Subject: fire rescue robot that comes apart into vehicles

We sell building toys to children of five and up. For next season we need a fire rescue robot that a child takes apart into four fire trucks and an excavator, each of which plays on its own, and then screws together again. We expect to sell 100,000 sets a year.

The child works with the play screwdriver from our other sets. Its cross tip is 8 mm across, with blades 2 mm thick. Every screw that the child turns has to take it.

The robot is posed by hand. Its arms swing and lift, its legs swing at the hip, and it stays as it is put, with a 20 g toy in either hand. Standing with nothing raised, it must fit our shelf box: 250 mm wide, 170 mm deep and 300 mm high. A five-year-old should be able to lift it in one hand, so please keep it under 900 g. It is played with indoors and dry.

A button on the robot should start a light and a sound. They run at 4.5 V on LR44 button cells, which we already stock.

The set must pass ASTM F963, including the 67 N pull on whatever a child can grip, and EN IEC 62115 for the cells. The screw of the cell cover must not come loose from the cover.

We mould plastics ourselves and assemble by hand at benches. We have no moulds with unscrewing cores, and we don't plan to buy any.

# The design

## What a child's hand asks

Two loads matter: the weight of a posed limb and the 67 N pull.

- **Arm:** the toy hangs up to 109 mm from the shoulder, so it asks 0.02 × 9.81 × 109 = 21 N·mm. Allowing 40 g for the arm at 50 mm adds 20, which makes 41 N·mm.
- **Hip:** a leg swung 87° back, taken as 0.2 kg at 110 mm, asks 0.2 × 9.81 × 110 = 216 N·mm.
- **Pull:** sideways at the ground, 151 mm below the hip, it gives 67 × 151 = 10,100 N·mm. This sizes the hip.

## Finding a place for five vehicles

Each truck is 141 mm long from bumper to spare wheel and 80 mm over its tyres. Two become the feet, two the shoulders, and the excavator becomes legs and torso.

Shoulder trucks that point outwards would make the robot at least 2 × 141 = 282 mm wide, over the 250 mm limit. I stand them on their sides, running front to back, with their beds outwards. The arms then grow from the beds, and the robot is 242 mm wide, from the excavator's bucket to the left arm, and 153 mm deep.

A leg could stand on top of its truck. The tank's deck is 40 mm above the floor of the foot base, so the robot would grow from 262 to 302 mm, over the limit. The leg therefore drops through the truck's body onto the base. A hatch stands in front of the leg and folds back over the opening when the truck plays alone.

Sixteen wheels serve both forms. The robot carries five on each foot and three on each shoulder. Taken apart, that is four for every truck.

## One screw family for the whole toy

Snap joints throughout would leave the screwdriver idle. Steel screws of this size would add about 0.3 kg for the 54 in a set and break the mass limit. I use moulded ABS screws with a 6 mm thread of 2 mm pitch, in lengths of 14, 24 and 28 mm. The cross recess is 8.4 by 2.6 mm at its mouth and takes the driver with play.

At its hollow root a screw has 11.6 mm² and yields at 11.6 × 42 MPa = 490 N. One turn in a nut bears on 11 mm² and yields at about 470 N. Each nut engages about two turns or more, so the cheap screw gives first.

Without unscrewing moulds, each internal thread is formed on a loose steel core, which is screwed out at the bench. That is 54 a set, or 5.4 million a year, which is a lot of bench work.

## Joints that stay put

A screw on the axis of a turning joint works loose if its clamping holds the pose. At the hips, arm swings and turret it therefore seats on the end of a stem with 0.1 mm of play, and sprung teeth hold the angle.

- **Hips:** two leaves drop into 24 flutes, every 15°. I estimate 290 N·mm against the 216 needed.
- **Arm swings:** one leaf, 8 mm long, rides in 60 notches, every 6°. I estimate 120 N·mm against 41.
- **Lifts, elbow, right claw and excavator stick:** a screw squeezes these, and the child can retighten it. At 100 N of clamping a lift should hold about 260 N·mm.
- **Small hinges:** moulded pins of 3.2 or 4.4 mm nominal snap into eyes, and raised rings spring each fork by about 0.12 mm a side.

The hip's journal is a tube, 18.9 mm outside and 15.9 inside, with a section modulus of 331 mm³. The sideways pull stresses it to 10,100 / 331 = 31 MPa, below ABS's yield of about 42. The sharp corner at its root isn't in that sum; it needs a radius, and its peak stress worked out.

## Hanging the shoulders on the deck

Separate brackets would spoil the trucks. The two wheel stubs on each truck's lower side, 9.4 mm across, stand in sockets of the deck instead, and 24 mm screws hold them from beneath.

The arm hangs over the front socket. Two deck ribs run from there to the pelvis's front screw post, with a rung between them on the pelvis's rim. Inside the chassis, paired ribs tie these stubs to the top and to the stubs opposite. The pair that carries the arm is the deeper.

## The leg in its foot

The leg stands in a socket 36 mm deep, between six V-shaped ribs that leave no play. One 24 mm screw from behind holds the truck's body and enters the leg by about 9 mm. Undoing it frees both.

For the excavator, each track lies level under the deck. A second socket in the track takes the same hip journal and screw.

## Shells that a moulder can make

Nearly everything is injection-moulded ABS. It is stiff and tough, and it bonds with solvent, which polypropylene doesn't. The visor and chest panes are polycarbonate. Main walls are 1.5 mm with 1° of draft; walls a third thicker would take the set past 900 g.

Hollow limbs are split into two shells. Their 2.68 mm pins press into hexagonal seats 2.6 mm across flats, with solvent where no screw draws the shells together. Cabs, chassis and bodies need slides for windows, stubs and eyes. Bumpers, rollers and claws need only two plates. At this volume every moulded piece earns a steel mould.

Holes that a finger can enter in the tracks and the tanker's cannon lie in webs of 1.7 mm, over the 1.58 mm of F963.

## Light and sound in the head

All the electrics sit in the head, so no wire crosses a joint. Three LR44 cells give 4.5 V. A tact switch under the crown button wakes a sound chip on a 1 mm FR4 board; neither chip nor resistors are in the model yet. Each red LED gets (4.5 − 0.3 − 2) / 270 Ω = 8 mA, and a 20 mm speaker sounds through holes in the shell. The cell contacts are stamped from spring steel and nickel plated.

The door's steel screw is waisted to 1.5 mm, and its 2.2 mm thread can't fall back through the door's 1.7 mm hole. It is driven in through that hole, though, so it might be turned out again. Cells, LEDs, speaker, switch and steel screws are bought.

## Putting it together and getting back in

The deck comes first, then turret, chest, pelvis and tracks. The shoulder trucks are screwed on from beneath, and then the head, while the driver still has room. The feet are pushed onto the legs and locked, and the boom snaps on last. On each truck the cab goes on before the bed, which holds the cab's rear down by a toe. Cells are changed through the back of the head.

A snap in the neck would let go at about 16 N, and a child who snatches the robot up by its head could drop the rest. A 24 mm screw therefore rises through deck and chest into the neck, beside the chest's own screw. A groove in the pelvis lets it and the driver past.

## Check against the brief

- **Size:** met, at 242 × 153 × 262 mm with nothing raised, for a box of 250 × 170 × 300 mm.
- **Mass:** met by estimate, at about 790 g of the 900 g allowed. My goal was 685 g, so it is heavier than I wanted; to be weighed.
- **Five vehicles:** met, with four wheels a truck and two tracks for the excavator. In the robot the turret slews only from −10° to 13.5°, between the shoulders.
- **Screwdriver:** met at every screw that the child undoes: the recess's floor is 8.05 by 2.25 mm, the tip 8 by 2.
- **Holding a pose with 20 g:** to be tested. By estimate the joints hold; the hatches are the closest, with about 5 N·mm for the 4 they need. Sprung ABS slackens with time, which this leaves out; that loss must be worked out. An arm must be lifted 45° before it swings all round, and for the right arm the excavator's stick must be raised as well.
- **67 N pull:** to be tested. I expect a loaded arm to sag about 6 mm and the corners of some ribs to yield. Those ribs must be thickened before release. Pulled straight up, the head stresses its screw to only 67 / 11.6 = 6 MPa. Sideways at the crown the pull asks 67 × 50 = 3,350 N·mm. At its yield the screw resists 490 × 5.1 = 2,500 of that, and the chest's guides round the neck must take the rest, 850 N·mm, and have still to be sized for it.
- **F963 otherwise:** to be tested. Screws and claws are small parts, which suits five and up but not under three, and the pack needs a small-parts warning.
- **Light, sound and EN IEC 62115:** 4.5 V is met by design. Light and sound aren't shown until the chip and resistors are on the board. The captive screw isn't shown either: as it might be turned out of the door, it needs a retaining clip on its waist, with room for that behind the door. The full standard is to be tested.
- **100,000 sets without unscrewing moulds:** met for the moulds. For the volume it isn't shown: the bench work on 5.4 million cores a year is not costed, and its hours must be worked out.

The feet stand on free wheels, so the robot rolls on a slope. With a friction coefficient of only 0.2, the wheel stubs should hold it up to 0.2 × 4.7 / 21.5 = 0.044, or 2.5°, which is steeper than an indoor floor; to be tested. Knees, ankles and neck don't move. I accept the fixed joints, to keep the moving ones few. The rolling stays open: if the stubs don't hold, the feet need a wheel lock.

design.py (build123d, millimetres) builds the pieces and their assembly, and ends with product, the parts list, where each made piece names the folder of its shop programs. Its other words: bodies: what moves as one, the first standing still; joins: how the copies of a body hold; joints: a tree, each at 0 in the pose drawn; holds_by: the pair that keeps a setting, or hand, or load; flexible: thin and springy; followers: pushed along until they touch; rolls: how it runs on the floor; cables: drawn only; order: each copy with the way it comes from, and how far; show: about six seconds of the product at work; along: threaded on before the wire is fixed; limbs: a latch, tab or flap that bends as part of its piece; yearly: how many are made in a year; spec: the ratings, loads, sizes and flows of such a product; drives: what moves each axis; tools: tool points with their payload. Part 1 of 4:

FILE: design.py
"""Five-in-one take-apart fire rescue robot: four trucks and an excavator, screwed together and posed by hand."""

import cmath
import functools
import math
from typing import NamedTuple

from build123d import *


SIDES = (1, -1)  # left (+x), right

# Mouldings
WALL, THIN, RIB = 1.5, 1.3, 1.2
WEB = 1.7  # round a hole that a finger can enter, as ASTM F963 asks
DRAFT, BORE_DRAFT = 1.0, 0.8
RIB_TIP, RIB_DRAFT, RIB_ROOT_R = 1.0, 0.5, 0.4  # of the deep ribs that carry the shoulders
PLAY, LEAD = 0.25, 0.3
PIN_D, PIN_L, PRESS, POST_D, SOCKET_D = 2.6, 3.0, 0.08, 3.6, 5.0
PIVOT_D, BIG_PIVOT_D, PIVOT_L, PIVOT_GAP, PIVOT_TIGHT, PIVOT_BARB, BARB = 3.2, 4.4, 2.6, 0.2, 0.06, 0.7, 0.4
THROAT = 0.02  # how far each lip of an eye stands in over its hole
SQUEEZE = 0.12  # how far each cheek of a fork is sprung out by the link between them
CLICK, LEAF_L, LEAF_W, SLIT, END_PLAY = 0.55, 12.0, 6.0, 0.8, 0.1  # a click's depth, its leaf, and the play under a screw that seats on a stem
GLUE_GAP = 0.06

# The toy's screw
THREAD_D, THREAD_PITCH, THREAD_DEEP, THREAD_FLANK, THREAD_PLAY = 6.0, 2.0, 0.75, 0.45, 0.1
CLEAR_D, NUT_BORE, NUT_D = 6.5, 6.2, 9.4
HEAD_D, HEAD_H, FLANGE_H, HEXAGON_R, WELL_D = 12.5, 5.0, 2.2, 6.1, 13.4
CROSS_SPAN, CROSS_W, CROSS_DEEP, SCREW_CORE_D, SCREW_CORE_L = 8.4, 2.6, 3.3, 2.4, 5.0
SHORT, MEDIUM, LONG = 14, 24, 28

# Wheel: z along the axle, from the tyre's inner face
TYRE_R, CARCASS_R, TYRE_W, TYRE_RIB, LUGS = 21.5, 20.5, 19.5, 9.0, 16
HUB_R, HUB_SEAT, HUB_FLOOR, STUDS, STUD_R = 14.5, 15.7, 14.2, 8, 11.0
SLEEVE_R, SLEEVE_END, HOOK_HALF = 13.4, 8.0, 2.5
STUB_D, STUB_L, COLLAR_D = 9.4, 14.5, 11.0

# Truck: z from the floor, y from between the axles, the cab toward -y
AXLES, AXLE_Z, WHEEL_X = (-30.5, 30.5), 21.5, 20.5
SPARE_Y, SPARE_Z = 56.5, 32.0
CHASSIS_HALF, CHASSIS_FRONT, CHASSIS_REAR = 17.0, -54.0, 52.0
PAN_Z, CHASSIS_SEAM, CHASSIS_TOP = 7.0, 15.5, 40.0
PAN_PINS, PAN_PIN_Z = [(s * 10, y) for s in SIDES for y in (-20, 39.5)], 28.0
SEAT_PINS = [(-9, -40), (0, -26)]
FRAME_HALF, FRAME_ARCHES, FRAME_WALLS = 4.8, (11.5, 7.0), (WALL, 1.8)  # each axle's pair of ribs, their arch and the wall between; the rear pair carries the arm
BED_SCREWS, BED_SEAT, BED_PEGS, PEG_D = {"front": (0, -2), "rear": (0, 40)}, 34.0, [(s * 11, 20) for s in SIDES], 3.0
GRILLE_Z, GRILLE_SEAT, GRILLE_FACE = 34.0, -59.4, -62.6
CAB_FRONT, CAB_REAR, CAB_HALF, CAB_BOTTOM, BONNET_Z, CAB_TOP = -58.0, -11.0, 26.5, 31.2, 50.0, 73.0
ARCH_R, WING_R, WING_HALF, WING_BOTTOM = 23.5, 29.5, 31.0, 33.2
HEADLAMPS = [(22, 42.5, 6.2), (22, 35.2, 5.0)]
ROOF_SCREW, ROOF_HALF, ROOF_TOP, BARREL_R, EAR_IN, EAR_OUT = (-17.5, CAB_TOP), 22.0, 77.0, 6.6, 22.4, 25.0
BEACONS, BEACON_Y, BEACON_D = (-13.8, -4.6, 4.6, 13.8), -43.0, 8.4
BUMPER_BOTTOM, BUMPER_FACE = 13.0, -65.4
BED_FRONT, BED_REAR, BED_HALF, BED_BOTTOM, BASE_TOP, BED_TOP = -10.4, 55.0, 27.0, 36.5, 48.0, 54.0
TOE_HALF, TOE_END, TOE_TOP = 6.0, BED_FRONT + WALL + 0.5, CHASSIS_TOP + THIN  # the cab's toe under the bed

# Feet
FOOT_X, FOOT_Y = 43.0, -5.5
LEG_Y, LOCK_Z, LOCK_SEAT = 22.0, 60.0, 53.5
CRADLE_TOP = 84.0
BODY_FRONT, BODY_REAR = -10.2, 52.0
TANK_HALF, TANK_SEAM, TANK_TOP, TANK_DECK = 28.0, 70.5, 90.5, 88.0
TANK_PINS = [(s * 25.1, y) for s in SIDES for y in (-2, 43)]
BOX_HALF, BOX_LEDGE, BOX_DECK, RAIL_TOP = 29.3, 82.0, 86.5, 93.5
LADDER_X, LADDER_W, LADDER_Z, LADDER_H, LADDER_EYES, EYE_L = 24.4, 4.0, 82.6, 9.0, (-8.5, 44.0), 3.0
HATCH_PIVOT, HATCH_R, TANK_HATCH_HALF, BOX_HATCH_HALF = (-2.0, 91.0), 2.2, 14.0, 17.2
MONITOR_Z, MONITOR_Y, MONITOR_SEAT, MONITOR_HALF = 33.0, -12.5, -5.8, 12.0
HANDLE_REACH = 13.5
HANDLE_CROWN = 0.1  # how far the drafted face round each of the handle's pins stands in, to press on its rubbing ring
MONITOR_BORE, MONITOR_REAR, DRAG_R, DRAG, HATCH_LEG = 8.9, 6.0, 5.55, 0.2, 2.8
TWIN_PIVOT, TWIN_R, TWIN_HALF, TWIN_TILT = (-10.2, 39.0), 7.5, 8.4, 29

# Shoulders and arms
SHOULDER_X, SHOULDER_Y, SHOULDER_Z = 17.5, 16.5, 208.5
TURNTABLE_Y, TURNTABLE_D, TURNTABLE_H, LIFT_Z = 28.5, 47.0, 6.0, 16.3
ROOT_HALF, CHEEK_OUT = 8.8, 12.8
STEM_L, TURRET_STEM_L = 8.2, 13.2
SWING_CLICKS, SLEW_CLICKS = (16.0, 60), (13.0, 48)  # radius and number
SWING_LEAF_L = 8.0
CRANE_HALF, CRANE_HEAD_HALF, HOOK_PIVOT, HOOK_REACH = 10.5, 12.3, (4, -82), 27.0
CLAW_R, CLAW_HALF, CLAW_ROOT_HALF = 9.6, 4.5, 2.2
JIB_HALF, ELBOW, ELBOW_R, ELBOW_SEAT, TONGUE_HALF = 13.0, (4, -45), 12.5, 11.4, 2.2
BASKET_FLOOR, BASKET_MOUTH, CLAW_PIVOT, CLAW_REACH = -15.0, 17.0, (2.5, -39.5), 14.0
RIGHT_SWING, RIGHT_LIFT, LEFT_LIFT, BASKET_TILT = 6, 6, 4, 7

# Torso: z from the deck's underside
TORSO_Z, DECK_TOP, DECK_FRONT, DECK_REAR, DECK_EAR_X, DECK_EAR_Z = 166.0, 17.0, -52.5, 56.0, 45.3, 5.9
PELVIS_HALF, PELVIS_FRONT, PELVIS_REAR, PELVIS_BOTTOM = 20.0, -39.0, 51.0, -21.0
HIP, TRACK_PEGS = (FOOT_Y + LEG_Y, -15.0), [(-32, -13), (44, -13)]
PELVIS_SCREWS, CHEST_SCREW, NECK_SCREW = [(0, -20), (0, HIP[0])], (-6.6, -43.1), (6.6, -43.1)
DRUM_R, DRUM_X, TRACK_PEG_D, TRACK_PEG_X, TAB_W, TAB_H = 11.0, 28.5, 7.4, (25.3, 31.3), 2.0, 4.9
JOURNAL_D, JOURNAL_L, HIP_CLICKS, HIP_LEAF_W = 19.0, 11.5, (12.5, 24), 8.0
TRACK_R, TRACK_HALF, TRACK_SPAN, TREAD_PITCH, BAND_HALF, BAND_STEP = 17.0, 11.5, 86.0, 5.0, 3.4, 0.25
ROLLERS, ROLLER_D, ROLLER_W, ROLLER_PIN_D = [(13.5, 0), (13.5, -57)], 11.0, 2.6, 2.6
CHEST_HALF, CHEST_TOP, CHEST_REAR, CHEST_NOSE, CHEST_SWEEP = 27.0, 45.5, -34.5, -70.0, 0.25
CHEST_PINS = [(0, 26), *((s * 21.5, 39.5) for s in SIDES)]
CHEST_PEGS, GLAZING_PINS = [(s * 20, CHEST_SCREW[1]) for s in SIDES], [(0, 20.2), (0, 31.8)]

# Excavator: from the turret's centre on the deck
TURRET_Y, PLATFORM_H, BOOM_Y, BOOM_FOOT = -0.5, 2.2, 14.2, (-5, 8.7)
BOOM_HALF, BOOM_TIP, STICK_HALF, STICK_ROOT_HALF, STICK_TIP = 8.6, (-15.5, 45), 5.8, 1.6, (-62.5, 8.5)
BUCKET_HALF, BUCKET_TILT, BUCKET_TEETH, BUCKET_EAR_R = 13.6, 49, 5, 8.5
RATCHET_R, RATCHET_STEP, PAWL_T, PAWL_HALF, PAWL_ROOT = 7.6, 15, 1.1, 3.5, 7.6
CABIN_SCREW, CABIN_TOP = (6, -11), 39.0

# Head: y from the seam of its shells, z from its lower edge
HEAD_Y, HEAD_Z, HEAD_HALF, HEAD_TOP, FACE_Y, HEAD_BACK, MUZZLE_Y = -45.0, 217.0, 29.0, 43.5, -5.0, 12.5, -10.0
NECK_HALF, NECK_FRONT, NECK_BACK, PLUG_HALF, PLUG_END = 17.5, -4.5, 7.0, 14.0, -20.5
EYES, LED_Y, MOUTH_PINS = [(s * 10.5, 18.6) for s in SIDES], -4.6, [(s * 6, 7) for s in SIDES]
HEAD_SCREWS, HEAD_SCREW_Y, PILOT_D = [(s * x, z) for s in SIDES for x, z in ((22.8, 6.2), (21, 33))], 3.0, 1.8
BUTTON_Y, BUTTON_HALF, BUTTON_TRAVEL = 5.0, (5.5, 2.6), 0.3
DOOR_SCREW, DOOR_Y, DOOR_TOP, DOOR_EAR_D, DOOR_SEAT = (2.5, 26.8), HEAD_BACK - WALL, 25.7, 7.4, HEAD_BACK - 2
CAPTIVE_L, WAIST_D, WAIST_L, DOOR_WEB = 9.5, 1.5, 5.0, 1.0  # the door's screw
CELL_D, CELL_H = 11.6, 5.4  # IEC LR44 (AG13)
LED_D = 3.0  # T-1
CELLS, CELL_BOX = (7.2, 4.8, 10.2), (10.6, -1.1, 5.85)  # the stack's middle; its box's half length, floor and half height
BOARD_HALF, BOARD_Y, BOARD_Z, BOARD_T = 12.5, (-4.5, 10.3), 32.5, 1.0
SWITCH_H, SPEAKER, SPEAKER_D, SPEAKER_H = 3.8, (-15.4, 19.5), 20.0, 3.2
CONTACT_T, CONTACT_W, CONTACT_TAIL = 0.15, 6.0, 2.4
CONTACT_PLATE, CONTACT_BARB, CONTACT_GROOVE, CONTACT_RIB = 8.0, 0.3, 0.5, 1.0  # its plate's height, and the groove that a rib leaves for each edge
WIRE_D = 0.8  # 30 AWG
PADS = {"plus": (-1.25, -2.6), "minus": (1.25, -2.6), "left anode": (7, -2.6), "left cathode": (9.5, -2.6), "right anode": (-7, -2.6),
    "right cathode": (-9.5, -2.6),
        "speaker a": (-7, 1), "speaker b": (-9.5, 1)}  # on the board

# Each hinge from stop to stop, in degrees from the pose as drawn.
# Hips, hatches and the excavator stop against the rest of the robot; as vehicles on their own they go further, and the turret all round
RANGES = {
    "right hip": (-87, 31), "left hip": (-87, 40.5), "right lift": (-2, 69), "left lift": (-1, 72.5), "right claw": (-21, 209), "left elbow": (-60, 76),
        "left claw": (-27, 202.5),
    "slew": (-10, 13.5), "boom": (-1, 46), "stick": (-19.5, 72), "bucket": (-58, 124.5), "tank hatch": (-5, 45), "box hatch": (-4.5, 40.5), "handle": (-20, 54.5),
        "twin cannon": (-29.5, 109),
}
FIRST = {  # what is moved out of a hinge's way before it turns
    "right swing": {"stick": 60, "right lift": 45}, "left swing": {"left lift": 45}, "right claw": {"right lift": 45}, "left elbow": {"left lift": 45},
        "monitor": {"right lift": 45},
    "slew": {"stick": 60, "boom": 15}, "boom": {"stick": 60}, "stick": {"boom": 30}, "bucket": {"stick": 45}, "box hatch": {"twin cannon": 45},
}


# Features. A sketch across an axis lies in the other two: "x" has (y, z), "y" has (x, z), "z" has (x, y).
class Round(tuple):
    """(u, v, radius) of a circle that an outline wraps; a negative radius is a bay."""


def about(u, v, radius):
    return Round((u, v, radius))


X, Y, Z = Vector(1, 0, 0), Vector(0, 1, 0), Vector(0, 0, 1)


def spot(axis, u, v, w):
    return Vector(*{"x": (w, u, v), "y": (u, w, v), "z": (u, v, w)}[axis])


def flip(outline, side):
    """The outline on the left (1) or mirrored to the right (-1)."""
    return [type(p)((side * p[0], *p[1:])) for p in outline]


def both(half):
    """A symmetric outline from its half."""
    return [*half, *(p for p in flip(half, -1)[::-1] if p[0])]


def rect(u0, u1, v0, v1, radius=0):
    return [(u0, v0, radius), (u1, v0, radius), (u1, v1, radius), (u0, v1, radius)]


def slot(a, b, width):
    return [about(*a, width / 2), about(*b, width / 2)]


def polar(radius, angle, centre=(0, 0)):
    return centre[0] + radius * math.cos(math.radians(angle)), centre[1] + radius * math.sin(math.radians(angle))


def sketch(axis, outline, level, inset=0.0):
    """The face inside corners (u, v), rounded corners (u, v, radius) and circles, drawn in by inset."""
    ring = list(outline)
    if sum(a[0] * b[1] - a[1] * b[0] for a, b in zip(ring, ring[1:] + ring[:1])) < 0:
        ring.reverse()
    at = [complex(*p[:2]) for p in ring]
    wrap = [p[2] if isinstance(p, Round) else 0 for p in ring]
    out = []
    for k in range(len(ring)):
        run, drop = at[k] - at[k - 1], wrap[k - 1] - wrap[k]
        out.append(run / abs(run) * cmath.exp(-1j * math.acos(drop / abs(run))))
    arcs = []
    for p, centre, before, after in zip(ring, at, out, out[1:] + out[:1]):
        turn = cmath.phase(after / before)
        if isinstance(p, Round):
            radius, turn = p[2] - inset, turn % math.tau if p[2] > 0 else -(-turn % math.tau)
        else:
            radius = p[2] if len(p) > 2 else 0
            radius = radius and (max(radius - inset, 0.2) if turn > 0 else min(-radius - inset, -0.2))
            centre -= (before + after) / (1 + math.cos(turn)) * (radius + inset)
        arcs.append([spot(axis, (q := centre + radius * before * cmath.exp(0.5j * k * turn)).real, q.imag, level) for k in range(3)])
    edges = []
    for arc, following in zip(arcs, arcs[1:] + arcs[:1]):
        if (arc[0] - arc[1]).length > 1e-6:
            edges.append(Edge.make_three_point_arc(*arc))
        if (arc[2] - following[0]).length > 1e-6:
            edges.append(Edge.make_line(arc[2], following[0]))
    return Face(Wire(edges))


def block(axis, outline, start, end, draft=DRAFT, inset=0.0, edge=0.0, bevel=0.0):
    """The outline at start, drawn to end with draft; its far edge is rounded or bevelled."""
    taper = abs(end - start) * math.tan(math.radians(draft))
    if taper:
        solid = loft([sketch(axis, outline, start, inset), sketch(axis, outline, end, inset + taper)], ruled=True, mode=Mode.PRIVATE).solid()
    else:
        solid = extrude(sketch(axis, outline, start, inset), abs(end - start), dir=spot(axis, 0, 0, end - start), mode=Mode.PRIVATE).solid()
    return eased(solid, axis, end, edge, bevel)


def eased(solid, axis, level, edge=0.0, bevel=0.0):
    rim = [e for e in solid.edges() if abs(e.center().dot(spot(axis, 0, 0, 1)) - level) < 1e-4]
    return solid.fillet(edge, rim) if edge else solid.chamfer(bevel, None, rim) if bevel else solid


def blend(axis, sections, inset=0.0, edge=0.0, ruled=True):
    """A loft through (level, outline) sections."""
    solid = loft([sketch(axis, outline, level, inset) for level, outline in sections], ruled=ruled, mode=Mode.PRIVATE).solid()
    return eased(solid, axis, sections[-1][0], edge)


def across(axis, outline, half, **options):
    """The outline drawn straight through, half to each side."""
    return block(axis, outline, -half, half, draft=0, **options)


def cut(*solids):
    add(list(solids), mode=Mode.SUBTRACT)


def pad(*sizes, **options):
    add(block(*sizes, **options))


def pocket(*sizes, **options):
    add(block(*sizes, **options), mode=Mode.SUBTRACT)


def trim(*sizes, **options):
    add(block(*sizes, **options), mode=Mode.INTERSECT)


def spun(axis, centre, profile):
    """A profile of (radius, level) turned about the axis through centre."""
    section = sketch("y", profile, 0)
    solid = revolve(section, Axis.Z, mode=Mode.PRIVATE).solid()
    return solid.moved(Plane(spot(axis, *centre, 0), x_dir=spot(axis, 1, 0, 0), z_dir=spot(axis, 0, 0, 1)).location)


def rod(axis, centre, diameter, start, end, draft=0.0, lead=0.0, edge=0.0):
    """A round from start to end, with draft, and a lead-in or a rounded edge at its end."""
    radius = diameter / 2
    tip = radius - abs(end - start) * math.tan(math.radians(draft))
    nose = [(tip, end - math.copysign(lead, end - start)), (tip - lead, end)] if lead else [(tip, end, edge)]
    return spun(axis, centre, [(0, start), (radius, start), *nose, (0, end)])


def boss(*sizes, **options):
    add(rod(*sizes, **options))


def hole(axis, centre, diameter, start, end, draft=0.0, lead=0.0, edge=0.0):
    """A hole from its mouth at start."""
    radius, way = diameter / 2, math.copysign(1, end - start)
    mouth = [(0, start - way * 0.05), (radius + lead + 0.05, start - way * 0.05), (radius, start + way * lead)] if lead else [(0, start), (radius, start)]
    add(spun(axis, centre, [*mouth, (radius - abs(end - start) * math.tan(math.radians(draft)), end, edge), (0, end)]), mode=Mode.SUBTRACT)


def pin(axis, centre, root, seam):
    """A post from root to the seam, and on it the pin that is pressed into a socket."""
    boss(axis, centre, POST_D, seam, root, draft=-BORE_DRAFT)
    boss(axis, centre, PIN_D + PRESS, seam, seam + math.copysign(PIN_L, seam - root), lead=LEAD)


def pin_seat(axis, centre, mouth, end):
    """A hexagon, whose flats the round pin crushes without splitting the post."""
    pocket(axis, [polar(PIN_D / math.sqrt(3), 60 * k, centre) for k in range(6)], mouth, end, draft=0)
    hole(axis, centre, PIN_D - 0.2, mouth, mouth + math.copysign(1, end - mouth), lead=LEAD + 0.15)


def pin_hole(axis, centre, seam, floor):
    """The seat for a pin, cored on to floor."""
    seat = seam + math.copysign(PIN_L, floor - seam)
    pin_seat(axis, centre, seam, seat)
    hole(axis, centre, PIN_D - 0.3, seat, floor, draft=BORE_DRAFT)


def socket(axis, centre, root, seam):
    """A hollow post from root to the seam, for a pin."""
    boss(axis, centre, SOCKET_D, seam, root, draft=-BORE_DRAFT)
    pin_hole(axis, centre, seam, root + math.copysign(0.4, seam - root))


def pins(axis, centres, root, seam, male):
    for centre in centres:
        (pin if male else socket)(axis, centre, root, seam)


def trunnion(axis, centre, face, way, diameter=PIVOT_D, fit=PIVOT_TIGHT):
    """A stub on a cheek's face, which snaps into an eye."""
    boss(axis, centre, diameter + fit, face - way * 0.8, face + way * PIVOT_L, lead=0.2)


def rubbing_ring(axis, centre, face, way, diameter):
    """A land round a link's pivot that springs the fork's cheek out, which takes up tolerance and wear."""
    boss(axis, centre, diameter, face - way * 0.8, face + way * (PIVOT_GAP + SQUEEZE))


def eye(axis, centre, face, way, entry, reach, diameter=PIVOT_D, depth=PIVOT_L):
    """The hole for a trunnion, and a groove from the angle entry that rises to a barb and narrows to less than the trunnion,
    so that the hole wraps it by more than half over its whole length."""
    radius, tip = diameter / 2, PIVOT_GAP - PIVOT_L
    hole(axis, centre, diameter, face - way * 0.7, face + way * depth)
    funnel = [(0, radius - THROAT), (radius, radius - THROAT), (reach, radius + 0.3), (reach + 2, radius + 0.3)]
    ramp = [(0, tip + PIVOT_BARB), (radius, tip + PIVOT_BARB), (reach, tip - 0.1), (reach + 2, tip - 0.1), (reach + 2, 0.7), (0, 0.7)]
    groove = across("z", funnel + [(u, -v) for u, v in funnel[::-1]], 5) & across("y", ramp, 5)
    cut(groove.moved(Plane(spot(axis, *centre, face), x_dir=spot(axis, *polar(1, entry), 0), z_dir=spot(axis, 0, 0, -way)).location))


# Clicks: a tooth on a leaf of the moulding drops into a row of notches. All flanks lie at 45 degrees.
def vee(radius, angle, centre=(0, 0), back=CLICK + 0.2):
    """A notch in a round of that radius, or the tooth that fills it."""
    apex = polar(radius - CLICK, angle, centre)
    return [apex, *(polar(back * math.sqrt(2), angle + side * 45, apex) for side in SIDES)]


def ridge(radius, half):
    """A tooth that stands on z = 0 and lies along x."""
    return block("x", vee(CLICK, 270, (0, CLICK)), radius - half, radius + half, draft=0)


def click_ring(radius, count):
    """Notches in an underside at z = 0."""
    with PolarLocations(0, count):
        cut(ridge(radius, 1.4))


def click_leaf(place, radius, length=LEAF_L):
    """A leaf slit out of the wall under such a ring, with its tooth toward +x and its root toward -y."""
    leaf = rect(radius - LEAF_W / 2, radius + LEAF_W / 2, -2 * length, 2, 1)
    slit = (across("z", leaf, WALL + 0.1, inset=-SLIT) - across("z", leaf, 2 * WALL)) & across("z", rect(0, 40, -length, length), 2 * WALL)
    cut(slit.moved(place))
    add(ridge(radius, 1.2).moved(place))


# The toy's thread, right-handed. A screw's groove passes +x at its seat (z = 0), and its tip is toward -z.
@functools.cache
def helical(play=0.0):
    """What fills one turn of the groove about +x, with play on the groove's floor and on the flank that bears no load."""
    root, floor = THREAD_D / 2 - THREAD_DEEP, THREAD_PITCH / 4 - THREAD_FLANK / 2
    half = lambda radius: floor + (radius - root) * THREAD_FLANK / THREAD_DEEP
    inner, outer = root + play, NUT_BORE / 2 + 0.2
    section = sketch("y", [(inner, -half(inner)), (outer, -half(outer)), (outer, half(outer) - 1.5 * play), (inner, half(inner) - 1.5 * play)], 0)
    turn = sweep(section, Edge.make_helix(THREAD_PITCH, THREAD_PITCH, THREAD_D / 2), is_frenet=True, mode=Mode.PRIVATE).solid()
    return turn.moved(Pos(0, 0, -THREAD_PITCH / 2) * Rot(0, 0, -180))


def down_thread(depth):
    return Pos(0, 0, -depth) * Rot(0, 0, -360 * depth / THREAD_PITCH)


@functools.cache
def thread_room(length, plain):
    """The room in a nut from its mouth at z = 0: a plain bore that guides the screw, and the full thread from there to the end."""
    bore = NUT_BORE / 2
    throat = bore + (plain - LEAD) * math.tan(math.radians(BORE_DRAFT))
    mouth = [(throat + LEAD, 0), (throat, -LEAD), (bore, -plain + 0.8)] if plain > 2 else [(bore + LEAD, 0), (bore, -LEAD)] if plain else [(bore, 0)]
    room = spun("z", (0, 0), [(0, 0), *mouth, (bore, -length), (0, -length)])
    first = plain + THREAD_PITCH / 2 if plain else -0.3
    for k in range(math.ceil((length - first) / THREAD_PITCH) + 1):
        room -= helical(THREAD_PLAY).moved(down_thread(first + THREAD_PITCH * k))
    return room.solid()


class Nut(NamedTuple):
    """A full thread in a moulding, formed by a steel core that is screwed out.
    seat, mouth and end are the levels, along the axis, of the screw's head and of the nut's two ends; plain is the bore ahead of the thread."""

    # A turn bears on 11 mm2 and yields at 470 N. Each nut engages two turns or more, so the screw (490 N at its hollow root) gives before any moulding.

    axis: str
    centre: tuple
    seat: float
    mouth: float
    end: float
    plain: float = 1.2

    def place(self):
        return Plane(spot(self.axis, *self.centre, self.mouth), x_dir=spot(self.axis, 1, 0, 0), z_dir=spot(self.axis, 0, 0, self.mouth - self.end)).location

    def room(self):
        return thread_room(round(abs(self.end - self.mouth), 2), self.plain).moved(self.place())

    def screw(self, under_head=0.0):
        return self.place() * down_thread(-abs(self.seat - self.mouth) - under_head)


def threads(nuts):
    for nut in nuts:
        cut(nut.room())


# Screws and wheels
def screw(length):
    with BuildPart() as part:
        boss("z", (0, 0), HEAD_D, 0, FLANGE_H, edge=0.5)
        pad("z", [(*polar(HEXAGON_R, 60 * k + 30), 1) for k in range(6)], FLANGE_H, HEAD_H, draft=3, edge=0.5)
        boss("z", (0, 0), THREAD_D, 0, -length, lead=0.9)
        for k in range(1, round(length / THREAD_PITCH) + 1):
            cut(helical().moved(down_thread(THREAD_PITCH * (k + 0.5))))
        arm, tip = CROSS_W / 2, CROSS_SPAN / 2
        pocket("z", both([(arm, -tip), (arm, -arm, 0.4), (tip, -arm), (tip, arm), (arm, arm, 0.4), (arm, tip)]), HEAD_H, HEAD_H - CROSS_DEEP, draft=3)
        hole("z", (0, 0), SCREW_CORE_D, HEAD_H - CROSS_DEEP, -SCREW_CORE_L, draft=BORE_DRAFT, edge=0.5)
    return part.part


def make_short_screw():
    return screw(SHORT)


def make_medium_screw():
    return screw(MEDIUM)


def make_long_screw():
    return screw(LONG)


def make_tyre():
    with BuildPart() as tyre:
        with PolarLocations(0, LUGS):
            pad("x", both([(1.9, TYRE_RIB), (1.55, TYRE_W + 1)]), 16, TYRE_R + 1, draft=0)
        with PolarLocations(0, LUGS, start_angle=180 / LUGS):
            pad("x", both([(1.5, 2, 0.8), (1.8, TYRE_RIB)]), 16, TYRE_R + 1, draft=0)
        add(spun("z", (0, 0), [(0, 0), (TYRE_R - 0.35, 0), (TYRE_R - 0.1, TYRE_RIB), (TYRE_R - 0.4, TYRE_W - 0.1, 3), (0, TYRE_W - 0.1)]), mode=Mode.INTERSECT)
        rib = [(CARCASS_R, TYRE_RIB - 1.6), (TYRE_R - 0.05, TYRE_RIB - 1.4), (TYRE_R, TYRE_RIB), (TYRE_R - 0.05, TYRE_RIB + 1.4), (CARCASS_R, TYRE_RIB + 1.6)]
        shoulder = [(CARCASS_R - 0.2, TYRE_W - 1.2, 2.5), (CARCASS_R - 2.9, TYRE_W - 0.9), (CARCASS_R - 3.2, TYRE_W)]
        add(spun("z", (0, 0), [(0, 0), (CARCASS_R - 0.15, 0, 0.8), *rib, *shoulder, (0, TYRE_W)]))
        bore = [(HUB_R + 0.3, TYRE_W), (HUB_R + 0.2, HUB_SEAT), (SLEEVE_R + 0.1, HUB_SEAT), (SLEEVE_R, SLEEVE_END)]
        hollow = [(SLEEVE_R + 1.1, SLEEVE_END), (SLEEVE_R + 1.25, HUB_FLOOR), (HUB_R + 1.4, HUB_FLOOR + 0.4), (HUB_R + 1.5, TYRE_W - 2.2, 0.5),
            (CARCASS_R - 1.55, TYRE_W - 2.2, 1.3), (CARCASS_R - 1.25, 0)]
        cut(spun("z", (0, 0), [(0, TYRE_W), *bore, *hollow, (0, 0)]))
    return tyre.part


def make_hub():
    bore, dish = STUB_D / 2 + PLAY, TYRE_W - 2.3
    with BuildPart() as hub:
        face = [(HUB_R, HUB_SEAT), (HUB_R - 0.1, TYRE_W - 0.4, 0.4), (HUB_R - 1.3, TYRE_W - 0.4, 0.4), (HUB_R - 1.7, dish), (8.6, dish, 0.6), (8, HUB_FLOOR),
            (bore - 0.2, HUB_FLOOR)]
        back = [(bore, 0), (bore + 1.3, 0), (bore + 1.5, HUB_FLOOR - THIN, 0.5), (9.4, HUB_FLOOR - THIN, 0.8), (9.9, HUB_SEAT)]
        add(spun("z", (0, 0), face + back))
        with PolarLocations(STUD_R, STUDS, start_angle=180 / STUDS):
            boss("z", (0, 0), 2.7, dish - 0.2, dish + 1.3, edge=1.1)
        leg = SLEEVE_R - 0.45
        for side in SIDES:  # hooks that catch under the tyre's sleeve
            hook = [(leg, HUB_SEAT), (leg, SLEEVE_END - 0.1), (SLEEVE_R + BARB, SLEEVE_END - 0.1), (SLEEVE_R + BARB, SLEEVE_END - 0.6),
                (leg - 0.2, SLEEVE_END - 2.2), (leg - 1.1, SLEEVE_END - 2.2), (leg - 1.3, HUB_SEAT)]
            add(across("y", flip(hook, side), HOOK_HALF) & block("z", rect(-20, 20, -HOOK_HALF, HOOK_HALF), HUB_SEAT, 0))
    return hub.part


# The four trucks share chassis, seats, cab, roof and bumper
CHASSIS_PLAN = rect(-CHASSIS_HALF, CHASSIS_HALF, CHASSIS_FRONT, CHASSIS_REAR, 3)
CHASSIS_ROOM = rect(RIB - CHASSIS_HALF, CHASSIS_HALF - RIB, CHASSIS_FRONT + RIB, CHASSIS_REAR - WALL, 1.8)  # the rear wall carries the spare wheel
PAN_SIDE = [(CHASSIS_FRONT - 1, CHASSIS_SEAM + 4), (CHASSIS_FRONT - 1, CHASSIS_SEAM), (CHASSIS_FRONT + 7.5, PAN_Z, 2), (CHASSIS_REAR - 9.5, PAN_Z, 2),
    (CHASSIS_REAR + 1, CHASSIS_SEAM), (CHASSIS_REAR + 1, CHASSIS_SEAM + 4)]
CAB_PLAN = both([(CAB_HALF, CAB_FRONT, 4.5), (CAB_HALF, CAB_REAR, 3.8)])
CABIN = [(BONNET_Z - 3, both([(22.5, -55.5, 4.5), (22.5, CAB_REAR - 0.4, 3)])), (CAB_TOP, both([(20.6, -51.3, 4.5), (20.6, CAB_REAR - 0.9, 3)]))]
WINDSCREEN = both([(18, 52.8, 4), (16.3, 69.8, 3)])
SIDE_WINDOW = [(-48, 53.8, 1.5), (-37, 53.8, 2), (-29.5, 60.5, 2), (-29.5, 69.5, 2), (-45.6, 69.5, 2)]
CAB_STEP = [(-47, 40), (-23.5, 61.5, 5), (0, 61.5), (0, 40)]
CAB_TAB = rect(-6, 6, CAB_REAR - THIN - 0.1, CAB_REAR - 0.3)
TOE_NOTCH = both([(TOE_HALF + PLAY + 0.1, CHASSIS_TOP - 1), (TOE_HALF + PLAY, TOE_TOP + 0.1)])
CHASSIS_GAP = both([(CHASSIS_HALF + 0.8, 20), (CHASSIS_HALF + 0.3, CHASSIS_TOP)])
ROOF_PLAN = both([(0, -56, 70), (ROOF_HALF, -51.6, 4), (ROOF_HALF, ROOF_SCREW[0])])
BUMPER_PLAN = both([(20, BUMPER_FACE, 3), (WING_HALF + 2, BUMPER_FACE + 5.5), (WING_HALF + 2, -50)])
BUMPER_BAR = both([(20, BUMPER_BOTTOM, 2), (WING_HALF, 17.5, 2), (WING_HALF, 24.5), (15, 24.5)])
BUMPER_END = [(15, 20, 1), (WING_HALF - 0.1, 20), (WING_HALF - 0.1, WING_BOTTOM - 0.2, 2), (27.2, WING_BOTTOM - 0.2, 0.6), (26.4, CAB_BOTTOM - 0.2, 1),
    (18.6, CAB_BOTTOM - 0.8, 1), (15, 26, 2)]
GRILLE = both([(18.9, 22), (15.8, 45.3, 2.5)])
BUMPER_BACK = both([(20, BUMPER_BOTTOM, 2), (WING_HALF - 1.4, 17, 2), (WING_HALF - 1.4, CAB_BOTTOM - 0.6, 2), (17.6, CAB_BOTTOM - 0.8), (15.7, 45.2, 2.5)])
BED_PLAN = both([(BED_HALF, BED_FRONT, 2), (BED_HALF, BED_REAR, 7)])
REAR_ARCH = [(9, BED_BOTTOM - 6), (9, BED_BOTTOM), (14, 44.3, 2), (43.5, 44.3, 2), (48, BED_BOTTOM), (48, BED_BOTTOM - 6)]
WHEEL_NUTS = {(side, y): Nut("x", (y, AXLE_Z), side * (WHEEL_X + STUB_L), side * (WHEEL_X + STUB_L), side * (CHASSIS_HALF - max(FRAME_WALLS) - 0.3), 11)
    for side in SIDES for y in AXLES}
SPARE_NUT = Nut("y", (0, SPARE_Z), SPARE_Y + STUB_L, SPARE_Y + STUB_L, CHASSIS_REAR - WALL - 0.5, 12)
GRILLE_NUT = Nut("y", (0, GRILLE_Z), GRILLE_SEAT, CAB_FRONT + THIN + 0.15, CHASSIS_FRONT + 6.5)  # its mouth bears on the cab's front wall
CHASSIS_NUTS = [*WHEEL_NUTS.values(), SPARE_NUT, GRILLE_NUT]
ROOF_NUT = Nut("x", ROOF_SCREW, EAR_OUT, EAR_IN, 14.5)
BED_NUTS = {name: Nut("z", centre, BED_SEAT, CHASSIS_TOP, BED_TOP - WALL) for name, centre in BED_SCREWS.items()}
BASE_NUTS = [nut._replace(end=BED_SEAT + SHORT + 0.5) for nut in BED_NUTS.values()]
SWING_LEAF = Pos(0, TURNTABLE_Y, BED_TOP) * Rot(0, 0, -90)


def stub_axle(nut, wall):
    """A stub for a wheel; the screw bottoms on its end."""
    way = math.copysign(1, nut.seat)
    shoulder = nut.seat - way * (STUB_L + 0.3)
    boss(nut.axis, nut.centre, COLLAR_D, wall - way, shoulder, draft=BORE_DRAFT)
    boss(nut.axis, nut.centre, STUB_D, shoulder, nut.seat, draft=BORE_DRAFT, lead=LEAD)


def make_chassis(nuts=CHASSIS_NUTS):
    ceiling = CHASSIS_TOP - RIB
    with BuildPart() as chassis:
        pad("z", CHASSIS_PLAN, CHASSIS_SEAM, CHASSIS_TOP, edge=1.5)
        pocket("z", CHASSIS_ROOM, CHASSIS_SEAM, ceiling, edge=0.5)
        for y, half, wall in zip(AXLES, FRAME_ARCHES, FRAME_WALLS):  # a frame ties each stub to the top and to the stub opposite
            pad("z", rect(1 - CHASSIS_HALF, CHASSIS_HALF - 1, y - FRAME_HALF, y + FRAME_HALF), CHASSIS_SEAM, ceiling + 0.2, draft=-RIB_DRAFT)
            fillet(chassis.edges(Select.NEW).filter_by_position(Axis.Z, CHASSIS_SEAM + 1, CHASSIS_TOP), RIB_ROOT_R)
            bay = rect(wall - CHASSIS_HALF, CHASSIS_HALF - wall, y - FRAME_HALF + RIB_TIP, y + FRAME_HALF - RIB_TIP, 0.8)
            pocket("z", bay, CHASSIS_SEAM, ceiling, draft=RIB_DRAFT, edge=RIB_ROOT_R)
            arch = both([(CHASSIS_HALF - 3.5, CHASSIS_SEAM - 1), (half, AXLE_Z + 2, 6), (half - 0.2, BED_SEAT + 0.5, 4)])
            pocket("y", arch, y - FRAME_HALF - 1, y + FRAME_HALF + 1, draft=0)
        for (side, _), nut in WHEEL_NUTS.items():
            stub_axle(nut, side * CHASSIS_HALF)
        stub_axle(SPARE_NUT, CHASSIS_REAR)
        boss("y", GRILLE_NUT.centre, NUT_D, CHASSIS_FRONT + 1.2, GRILLE_NUT.mouth, draft=BORE_DRAFT)
        pad("y", [about(*GRILLE_NUT.centre, NUT_D / 2 - 0.2), (-NUT_D / 2, ceiling + 0.4), (NUT_D / 2, ceiling + 0.4)], CHASSIS_FRONT + 1.4, GRILLE_NUT.end,
            draft=0)
        pins("z", PAN_PINS, ceiling + 0.2, PAN_PIN_Z, male=False)
        for centre in SEAT_PINS:
            boss("z", centre, SOCKET_D, ceiling + 0.2, CHASSIS_TOP - PIN_L - 2, draft=BORE_DRAFT)
            pin_hole("z", centre, CHASSIS_TOP, CHASSIS_TOP - PIN_L - 0.6)
        for x, y in BED_SCREWS.values():  # a boss for each screw, the front one ribbed to both walls, the rear one to the pan pins' sockets
            boss("z", (x, y), 10, BED_SEAT, ceiling + 0.2, draft=-BORE_DRAFT)
            reach = PAN_PINS[0][0] - 2 if abs(y - PAN_PINS[1][1]) < SOCKET_D else CHASSIS_HALF - 1
            pad("z", rect(-reach, reach, y - RIB / 2, y + RIB / 2), ceiling + 0.2, BED_SEAT + 0.5, draft=BORE_DRAFT)
            hole("z", (x, y), CLEAR_D, BED_SEAT, CHASSIS_TOP, draft=-BORE_DRAFT)
        for centre in BED_PEGS:
            hole("z", centre, PEG_D + PLAY, CHASSIS_TOP, ceiling, lead=LEAD)
        pocket("z", CAB_TAB, CHASSIS_TOP, ceiling, draft=0, inset=-0.15)
        threads(nuts)
    return chassis.part


def make_chassis_pan():
    floor = PAN_Z + RIB
    front, rear = BED_SCREWS.values()
    with BuildPart() as pan:
        add(block("z", CHASSIS_PLAN, CHASSIS_SEAM, PAN_Z, bevel=2) & across("x", PAN_SIDE, 20))
        cut(block("z", CHASSIS_PLAN, CHASSIS_SEAM, floor, inset=RIB, bevel=1.3) & across("x", PAN_SIDE, 20, inset=RIB))
        pins("z", PAN_PINS, floor - 0.2, PAN_PIN_Z, male=True)
        pocket("z", rect(-7.5, 7.5, front[1] - 13, front[1] + 10, 1), PAN_Z, floor, draft=0)
        for centre in ((-9, AXLES[0]), (9, AXLES[1])):
            boss("z", centre, 8, floor - 0.2, floor + 2.5, draft=2, edge=0.8)
            hole("z", centre, 5, PAN_Z, floor + 1.2, draft=2, lead=0.5)
        hole("z", rear, WELL_D, PAN_Z, CHASSIS_SEAM)  # the way to the bed's rear screw
    return pan.part


def make_seats():
    floor = CHASSIS_TOP + THIN
    dash = rect(-19, 19, -52.4, -43.5, 2.8)
    with BuildPart() as seats:
        pad("z", rect(-19.5, 19.5, -52.8, -14, 2), CHASSIS_TOP, floor)
        pad("z", dash, floor, 53.5, draft=3, edge=2.2)
        wheel, rake = (7.5, -41.5), [(-60, 55.5), (-25, 54), (-25, 70), (-60, 70)]
        add(rod("z", wheel, 18, floor, 60, draft=DRAFT) - across("x", rake, 20))
        for side in SIDES:
            pad("z", flip(rect(2.2, 17.5, -31, -16, 2.5), side), floor, 46, draft=3, edge=1.8)
            pad("z", flip(rect(2.6, 17, -22.5, -15, 2.5), side), floor, 57, draft=2, edge=1.6)
            pad("z", flip(rect(5.8, 13.8, -20.8, -16.6, 1.8), side), 56, 63, draft=2, edge=1.4)
            pocket("z", flip(rect(2.2, 17.5, -31, -16, 2.5), side), CHASSIS_TOP, 46 - THIN, draft=3, inset=THIN + 0.4)
            pocket("z", flip(rect(2.6, 17, -22.5, -15, 2.5), side), CHASSIS_TOP, 57 - THIN, draft=2, inset=THIN)
        pocket("z", dash, CHASSIS_TOP, 53.5 - THIN, draft=3, inset=THIN, edge=0.5)
        cut(rod("z", wheel, 18 - 2 * THIN, CHASSIS_TOP, 60, draft=DRAFT) - across("x", rake, 20, inset=-THIN))
        for centre in SEAT_PINS:
            boss("z", centre, PIN_D + PRESS, CHASSIS_TOP, CHASSIS_TOP - PIN_L, lead=LEAD)
    return seats.part


def cab_body(inset=0.0, below=0.0):
    """The cab's bonnet, stepped flanks and cabin, drawn in by inset and run on below."""
    bonnet = block("z", CAB_PLAN, CAB_BOTTOM - below, BONNET_Z - inset, inset=inset, edge=3 - inset)
    half = CAB_HALF - 0.4 - inset
    flanks = block("z", CAB_PLAN, CAB_BOTTOM, 65, inset=inset + 0.15) & eased(eased(across("x", CAB_STEP, half, inset=inset), "x", half, 2.6 - inset), "x",
        -half, 2.6 - inset)
    (low, sill), (high, eaves) = CABIN
    return [bonnet, flanks, blend("z", [(low, sill), (high - inset, eaves)], inset)]


def wings(inset=0.0):
    """Both front wings, turned about the front axle."""
    profile = [(0, -WING_HALF + inset), (WING_R - 0.4 - inset, -WING_HALF + inset, 4.2 - inset), (WING_R - inset, 0)]
    return spun("x", (AXLES[0], AXLE_Z), profile + [(r, -x, *rest) for r, x, *rest in profile[1::-1]])


def make_cab(nuts=(ROOF_NUT,)):
    with BuildPart() as cab:
        add(cab_body())
        add(wings() & block("z", rect(-40, 40, CAB_FRONT + 1, CAB_REAR - 0.6), WING_BOTTOM, 60))
        frames = blend("z", CABIN, inset=-0.6)
        add(frames & block("y", both([(20.1, BONNET_Z - 1), (17.9, 71.4, 4.2)]), -60, -48, draft=0))
        add(frames & across("x", SIDE_WINDOW, 30, inset=-1.3))
        add(across("x", [about(*ROOF_SCREW, 4.7), (ROOF_SCREW[0] - 4.7, CAB_TOP - 1), (ROOF_SCREW[0] + 4.7, CAB_TOP - 1)], 19.5))
        for side in SIDES:
            for x, z, d in HEADLAMPS:
                boss("y", (side * x, z), d, CAB_FRONT + 1.5, CAB_FRONT - 0.4, edge=0.3)
                hole("y", (side * x, z), d - 1.6, CAB_FRONT - 0.4, CAB_FRONT + 0.2)
                boss("y", (side * x, z), d - 2.4, CAB_FRONT + 0.3, CAB_FRONT - 0.9, edge=1)
        cut(*cab_body(THIN, 1), rod("x", (AXLES[0], AXLE_Z), 2 * ARCH_R, -40, 40))
        cut(wings(THIN) & block("z", rect(-40, 40, CAB_FRONT + 3, CAB_REAR - 2.4), WING_BOTTOM - 2, 60))
        cut(across("x", [about(*ROOF_SCREW, NUT_BORE / 2 + 0.05), (ROOF_SCREW[0] - 3.3, CAB_TOP - 3), (ROOF_SCREW[0] + 3.3, CAB_TOP - 3)], ROOF_NUT.end))
        pocket("y", CHASSIS_GAP, CAB_REAR + 1, CAB_REAR - 4, draft=0)
        pad("z", CAB_TAB, CHASSIS_TOP + 0.1, CHASSIS_TOP - WALL, draft=0, bevel=LEAD)
        pad("z", rect(-TOE_HALF, TOE_HALF, CAB_REAR - 1, TOE_END), CHASSIS_TOP, TOE_TOP)  # the bed holds the cab's rear down by this toe
        pocket("y", WINDSCREEN, -60, -47, draft=0)
        cut(across("x", SIDE_WINDOW, 30))
        for side in SIDES:
            for y in (-23.5, -20, -16.5):
                pocket("x", slot((y, 52.2), (y + 1.2, 57), 1.6), side * CAB_HALF, side * (CAB_HALF - 1), draft=0)
        boss("y", (0, GRILLE_Z), 12, CAB_FRONT, GRILLE_NUT.mouth)
        hole("y", (0, GRILLE_Z), CLEAR_D, CAB_FRONT, CAB_FRONT + 3, lead=LEAD)
        boss("x", ROOF_SCREW, NUT_D + 0.1, ROOF_NUT.end, EAR_IN, draft=BORE_DRAFT)
        threads(nuts)
    return cab.part

def make_roof():
    lamp_bar, inner = both([(18.6, -46, 3), (18.6, -28.5, 1.5)]), ROOF_TOP - THIN
    with BuildPart() as roof:
        pad("z", ROOF_PLAN, CAB_TOP, ROOF_TOP, draft=3, edge=1.8)
        boss("x", ROOF_SCREW, 2 * BARREL_R, EAR_OUT, -EAR_OUT + 0.8, edge=0.8)
        pad("z", lamp_bar, ROOF_TOP - 0.5, ROOF_TOP + 2, draft=8, edge=0.9)
        add(across("x", [(-32.5, ROOF_TOP), (-31, ROOF_TOP + 5.6, 0.6), (-29, ROOF_TOP + 5.6, 0.6), (-28.6, ROOF_TOP)], 20)
            & block("z", lamp_bar, ROOF_TOP, ROOF_TOP + 6, draft=6, inset=0.5))
        for side in SIDES:
            add(block("x", [(-39, ROOF_TOP + 1), (-31, ROOF_TOP + 5), (-31, ROOF_TOP + 1)], side * 15.8, side * 17.4, draft=0))
        for x in BEACONS:
            pad("z", slot((x, BEACON_Y - 0.5), (x, BEACON_Y + 2), BEACON_D), ROOF_TOP - 0.3, ROOF_TOP + 6, draft=2, edge=3.6)
            pad("z", slot((x, BEACON_Y - 3.8), (x, BEACON_Y), 5.6), ROOF_TOP - 0.3, ROOF_TOP + 4.2, draft=2, edge=2.4)
        pocket("z", both([(0, -56, 70), (ROOF_HALF, -51.6, 4), (ROOF_HALF, ROOF_SCREW[0] + 1.8)]), CAB_TOP, inner, draft=3, inset=WALL, edge=0.5)
        span = block("z", rect(-EAR_IN + 0.2, EAR_IN + 0.1, -30, 0), CAB_TOP - BARREL_R - 0.1, CAB_TOP + 6, draft=0.7)
        cut(span & rod("x", ROOF_SCREW, 10, -30, 30), span & across("x", rect(-30, 0, 60, CAB_TOP), 30))
        for x in BEACONS:
            pocket("z", slot((x, BEACON_Y - 1), (x, BEACON_Y + 2), BEACON_D - 3.2), inner - 0.1, ROOF_TOP + 4, draft=2, edge=1.8)
        pocket("z", rect(-16, 16, -36, -29.5, 1), inner - 0.1, ROOF_TOP + 0.4, draft=3)
        for side in SIDES:  # ribs that lie on the cab
            pad("z", flip(rect(8.6, 8.6 + RIB, -45, -29.2), side), ROOF_TOP + 0.6, CAB_TOP, draft=BORE_DRAFT)
        hole("x", ROOF_SCREW, CLEAR_D, EAR_OUT, EAR_IN - 0.5, lead=LEAD)
    return roof.part


def swept(back):
    """All that lies behind the bumper's swept face."""
    return block("z", BUMPER_PLAN, 0, 50, draft=0, inset=back)


def make_bumper():
    side_view = [(-70, 0), (-70, 12), (BUMPER_FACE, 18.6), (GRILLE_FACE - 0.5, 23), (GRILLE_FACE - 0.5, 30), (-40, 30), (-40, 0)]
    with BuildPart() as bumper:
        add(block("y", BUMPER_BAR, CAB_FRONT, BUMPER_FACE) & across("x", side_view, 40) & swept(0))
        pad("y", GRILLE, CAB_FRONT, GRILLE_FACE, draft=4, edge=0.9)
        for side in SIDES:
            add(block("y", flip(BUMPER_END, side), CAB_FRONT, BUMPER_FACE) & swept(1.1))
            lamp = flip(slot((21.4, 24.8), (26.2, 26.2), 4.4), side)
            cut(block("y", lamp, BUMPER_FACE, CAB_FRONT - 1, draft=0, inset=-1) - swept(1.5))
            add(block("y", lamp, CAB_FRONT - 1, BUMPER_FACE, draft=4) & swept(0.4))
            cut(block("y", flip(rect(23.6, 24.6, 22, 29), side), BUMPER_FACE, CAB_FRONT - 1, draft=0) - swept(0.8))
            pocket("y", slot((side * 10.6, 29.5), (side * 10.6, 39.5), 3.8), GRILLE_FACE, GRILLE_FACE + 0.55, draft=25)
        pocket("y", rect(-10, 10, BUMPER_BOTTOM - 1, 17.4, 0.8), BUMPER_FACE, BUMPER_FACE + 0.4, draft=0)
        cut(block("y", BUMPER_BACK, CAB_FRONT, GRILLE_FACE + WALL, inset=WALL) & swept(2.7))
        cut(block("y", BUMPER_BACK, CAB_FRONT, BUMPER_FACE + WALL, inset=WALL) & swept(WALL) & block("y", rect(-40, 40, 0, 19), CAB_FRONT, -70))
        for side in SIDES:
            pad("y", flip([(CAB_HALF + 1.6, 17.4), (WING_HALF - 0.2, 18.8), (WING_HALF - 0.2, WING_BOTTOM - 0.6, 1.4), (CAB_HALF + 1.6, WING_BOTTOM - 0.4)],
                side), CAB_FRONT, CAB_FRONT + 4)
            pad("y", flip(rect(19, CAB_HALF + 2, CAB_BOTTOM - 1.9, CAB_BOTTOM - 0.2), side), CAB_FRONT - 0.5, CAB_FRONT + 3.8)
        boss("y", (0, GRILLE_Z), WELL_D + 2.8, GRILLE_FACE + 1, CAB_FRONT, draft=BORE_DRAFT)
        hole("y", (0, GRILLE_Z), WELL_D, GRILLE_FACE, GRILLE_SEAT, draft=DRAFT, lead=LEAD)
        hole("y", (0, GRILLE_Z), CLEAR_D, GRILLE_SEAT, CAB_FRONT)
    return bumper.part


def bed(top):
    """The platform behind the cab, with its mudguards, screw posts and pegs."""
    pad("z", BED_PLAN, BED_BOTTOM, top, edge=1.9)
    for half, grow in ((WING_HALF, 2), (BED_HALF + 1.4, 3.4 if top < BED_TOP else 4.6)):
        add(across("x", REAR_ARCH, 40, inset=-grow) & block("z", rect(-half, half, 0, BED_REAR - 3.4), BED_BOTTOM, top - 0.4))
    pocket("z", BED_PLAN, BED_BOTTOM, top - WALL, inset=WALL)
    cut(across("x", REAR_ARCH, 40), across("y", CHASSIS_GAP, 60))
    pocket("y", TOE_NOTCH, BED_FRONT - 1, TOE_END, draft=0)
    for nut in BED_NUTS.values():  # one at each end, so that a pull on the limb has no lever on either
        boss("z", nut.centre, NUT_D, CHASSIS_TOP, top - 1, draft=-BORE_DRAFT)
    for centre in BED_PEGS:
        boss("z", centre, 4, CHASSIS_TOP, top - 1, draft=-BORE_DRAFT)
        boss("z", centre, PEG_D, CHASSIS_TOP, CHASSIS_TOP - 2.5, lead=0.5)


def make_shoulder_bed(nuts=BED_NUTS.values()):
    floor = BED_TOP - STEM_L + END_PLAY
    with BuildPart() as part:
        bed(BED_TOP)
        boss("z", (0, TURNTABLE_Y), HEAD_D, BED_TOP - 1, floor, draft=BORE_DRAFT)
        pad("z", rect(-2.6, 2.6, TURNTABLE_Y + 5.2, BED_SCREWS["rear"][1] - 3.8), BED_TOP - 1, floor + 0.2, draft=BORE_DRAFT)
        hole("z", (0, TURNTABLE_Y), STUB_D + PLAY, BED_TOP, floor, draft=BORE_DRAFT, lead=LEAD)
        click_leaf(SWING_LEAF, SWING_CLICKS[0], SWING_LEAF_L)
        threads(nuts)
    return part.part


# Feet
CRADLE = rect(-TRACK_HALF, TRACK_HALF, LEG_Y - TRACK_R, LEG_Y + TRACK_R, 1)
CRADLE_ROOM = rect(-TRACK_HALF - 2.3, TRACK_HALF + 2.3, BED_SCREWS["front"][1] - 5.2, LOCK_SEAT - WALL - 0.3, 1)
TANK_PLAN = rect(-TANK_HALF - 1, TANK_HALF + 1, BODY_FRONT, BODY_REAR)
TANK_UPPER = both([(TANK_HALF, TANK_SEAM - 3), (TANK_HALF, TANK_SEAM), (TANK_HALF - 0.4, TANK_TOP, 19.4)])
TANK_LOWER = both([(TANK_HALF - 0.4, BASE_TOP + 1.5, 19.4), (TANK_HALF, TANK_SEAM), (TANK_HALF, TANK_SEAM + 3)])
LOCKER = rect(-16, 16, BODY_REAR - 4, LOCK_SEAT + 2.3, 1.5)
LOCKER_ARCH = [about(0, LOCK_Z, WELL_D / 2), (-WELL_D / 2 - 0.3, BASE_TOP - 1), (WELL_D / 2 + 0.3, BASE_TOP - 1)]
BOX_PLAN = rect(-BOX_HALF, BOX_HALF, BODY_FRONT, BODY_REAR, 3.2)
LADDER_WAY = rect(LADDER_X - LADDER_W / 2, LADDER_X + LADDER_W / 2, LADDER_Z, LADDER_Z + LADDER_H)
LOCK_NUT = Nut("y", (0, LOCK_Z), LOCK_SEAT, LOCK_SEAT - WALL, LEG_Y + TRACK_R - 0.2, 3)
FOOT_NUTS = [*BASE_NUTS, LOCK_NUT]
MONITOR_NUT = Nut("y", (0, MONITOR_Z), MONITOR_Y + MONITOR_SEAT, MONITOR_Y + MONITOR_SEAT, MONITOR_Y + 6, 3)
STEPS, STEP_RISE, STEP_RUN, STEP_X = 5, 5.5, 1.5, (12.8, BOX_HATCH_HALF + 0.2)


def make_foot_base(nuts=FOOT_NUTS):
    rear = LEG_Y + TRACK_R + 1
    with BuildPart() as base:
        bed(BASE_TOP)
        # The track stands on the floor between two channels, whose ribs have no play and hold it upright over 19 of its straight flanks
        cradle = block("z", CRADLE, BASE_TOP - 0.2, CRADLE_TOP, draft=0.5, inset=-WALL - 0.4) - block("z", CRADLE, BASE_TOP, CRADLE_TOP, draft=-0.5, inset=-0.1)
        add(cradle - across("x", [(LEG_Y + y, *rest) for y, *rest in both([(7, BASE_TOP + 7, 4), (10.5, CRADLE_TOP + 1)])], 20))
        for nut in BASE_NUTS:
            boss("z", nut.centre, NUT_D, BASE_TOP - 1, nut.end + THIN, draft=BORE_DRAFT)
        for way in SIDES:  # V ribs with drafted flanks, whose crests are cut plumb to the track's size
            end, flank = LEG_Y + way * TRACK_R, LEG_Y + way * (TRACK_R - 3.9)
            side_rib = [(TRACK_HALF - 0.6, flank), (TRACK_HALF + 1.5, flank - 2.1), (TRACK_HALF + 1.5, flank + 2.1)]
            for rib in ([(0, end - way * 0.6), (2.1, end + way * 1.5), (-2.1, end + way * 1.5)], *(flip(side_rib, side) for side in SIDES)):
                add(block("z", rib, BASE_TOP - 0.2, CRADLE_TOP - 0.1, draft=0.5, bevel=0.3) - block("z", CRADLE, BASE_TOP - 1, CRADLE_TOP, draft=0))
        boss("y", LOCK_NUT.centre, NUT_D + 0.3, rear, LOCK_NUT.mouth, draft=BORE_DRAFT)
        pad("y", rect(-0.9, 0.9, BASE_TOP - 0.5, LOCK_Z), rear, LOCK_NUT.mouth - 0.3, draft=BORE_DRAFT)
        threads(nuts)
    return base.part


def tank_shell(section, far, inset=0.0):
    """Half of the tank, from its seam toward far."""
    return across("y", section, 60, inset=inset) & block("z", TANK_PLAN, TANK_SEAM, far, inset=inset)


def hatchway(low, high):
    return block("z", CRADLE, low, high, inset=-0.45)


def hatch_eyes(half, thick):
    for side in SIDES:
        eye("x", HATCH_PIVOT, side * (half + PIVOT_GAP), side, 90, 3.6, depth=thick + 0.5)


def make_tank_bottom():
    with BuildPart() as tank:
        add(tank_shell(TANK_LOWER, BASE_TOP))
        plinth = rect(-20.5, 20.5, BODY_FRONT + 0.5, BODY_REAR - 0.5, 3)
        pad("z", plinth, BASE_TOP + 10, BASE_TOP)
        pad("z", LOCKER, TANK_SEAM, BASE_TOP + 1.5, edge=0.8)
        pad("z", LOCKER, TANK_SEAM, TANK_SEAM - 3.5, inset=-1.2, edge=0.6)
        pocket("y", LOCKER_ARCH, LOCK_SEAT + 5, LOCK_SEAT, draft=0)
        cut(tank_shell(TANK_LOWER, BASE_TOP, WALL))
        pocket("z", plinth, BASE_TOP + 12, BASE_TOP + WALL, inset=WALL)
        for side in SIDES:
            pocket("z", flip(rect(8.6, 14.2, BODY_REAR - 4, LOCK_SEAT + 0.5), side), TANK_SEAM, BASE_TOP + 3.4)
        pocket("z", rect(-9.6, 9.6, BODY_REAR - 4, LOCK_SEAT - WALL + 0.3), TANK_SEAM, BASE_TOP, draft=0.8)
        pocket("z", CRADLE_ROOM[:2] + [(x, LEG_Y + TRACK_R + 2.4, r) for x, _, r in CRADLE_ROOM[2:]], BASE_TOP + 4, BASE_TOP)
        pocket("z", rect(-5.4, 5.4, LEG_Y, BODY_REAR - 2), BASE_TOP + 4, BASE_TOP)
        hole("y", (0, LOCK_Z), CLEAR_D, LOCK_SEAT, LOCK_SEAT - 3, lead=LEAD)
        for centre in TANK_PINS:
            add(rod("z", centre, SOCKET_D, TANK_SEAM, BASE_TOP, draft=-BORE_DRAFT) & across("y", TANK_LOWER, 60, inset=0.8))
            pin_hole("z", centre, TANK_SEAM, TANK_SEAM - 6)
    return tank.part


def make_tank_top():
    rail = TANK_HATCH_HALF + PIVOT_GAP
    with BuildPart() as tank:
        add(tank_shell(TANK_UPPER, TANK_TOP + 1))
        pocket("z", rect(-rail - 1, rail + 1, HATCH_PIVOT[0] - 3.4, BODY_REAR - 3, 0.5), TANK_TOP + 1, TANK_DECK, draft=0)
        side_view = [(HATCH_PIVOT[0] - 4.4, 84), (HATCH_PIVOT[0] - 4.2, RAIL_TOP + 1.2, 1.5), (HATCH_PIVOT[0] + 4, RAIL_TOP + 1.2, 1.5),
            (HATCH_PIVOT[0] + 6, RAIL_TOP - 1), (42, RAIL_TOP - 1), (44, RAIL_TOP, 1), (BODY_REAR - 1.6, RAIL_TOP, 1.5), (BODY_REAR - 1.4, 84)]
        for side in SIDES:
            add(across("x", side_view, 20) & block("z", flip(rect(rail - 0.1, rail + 3.1, -20, 60), side), 84, 100, draft=0.7))
            stringer = [(BODY_REAR - 1.5, TANK_SEAM), (LOCK_SEAT + 2, TANK_SEAM), (BODY_REAR + 0.8, TANK_TOP - 0.5, 0.8), (BODY_REAR - 1.5, TANK_TOP - 0.5)]
            add(across("x", stringer, 20) & across("y", flip([(6.2, TANK_SEAM), (10.4, TANK_SEAM), (8.4, TANK_TOP), (6.5, TANK_TOP)], side), 60))
        for k in range(5):  # the ladder's treads
            pad("z", rect(-7, 7, BODY_REAR - 1.4, BODY_REAR + 2.4 - 0.5 * k), TANK_SEAM + 3.6 * k, TANK_SEAM + 3.6 * (k + 1), draft=2)
        room = across("y", TANK_UPPER, 60, inset=WALL) & block("z", TANK_PLAN, TANK_SEAM, TANK_DECK - WALL, inset=WALL)
        cut(room, hatchway(TANK_DECK - 3, TANK_TOP + 1))
        for centre in TANK_PINS:
            add(rod("z", centre, POST_D, TANK_SEAM, TANK_TOP, draft=-BORE_DRAFT) & across("y", TANK_UPPER, 60, inset=0.8))
            boss("z", centre, PIN_D + PRESS, TANK_SEAM, TANK_SEAM - PIN_L, lead=LEAD)
        hatch_eyes(TANK_HATCH_HALF, 3)
    return tank.part
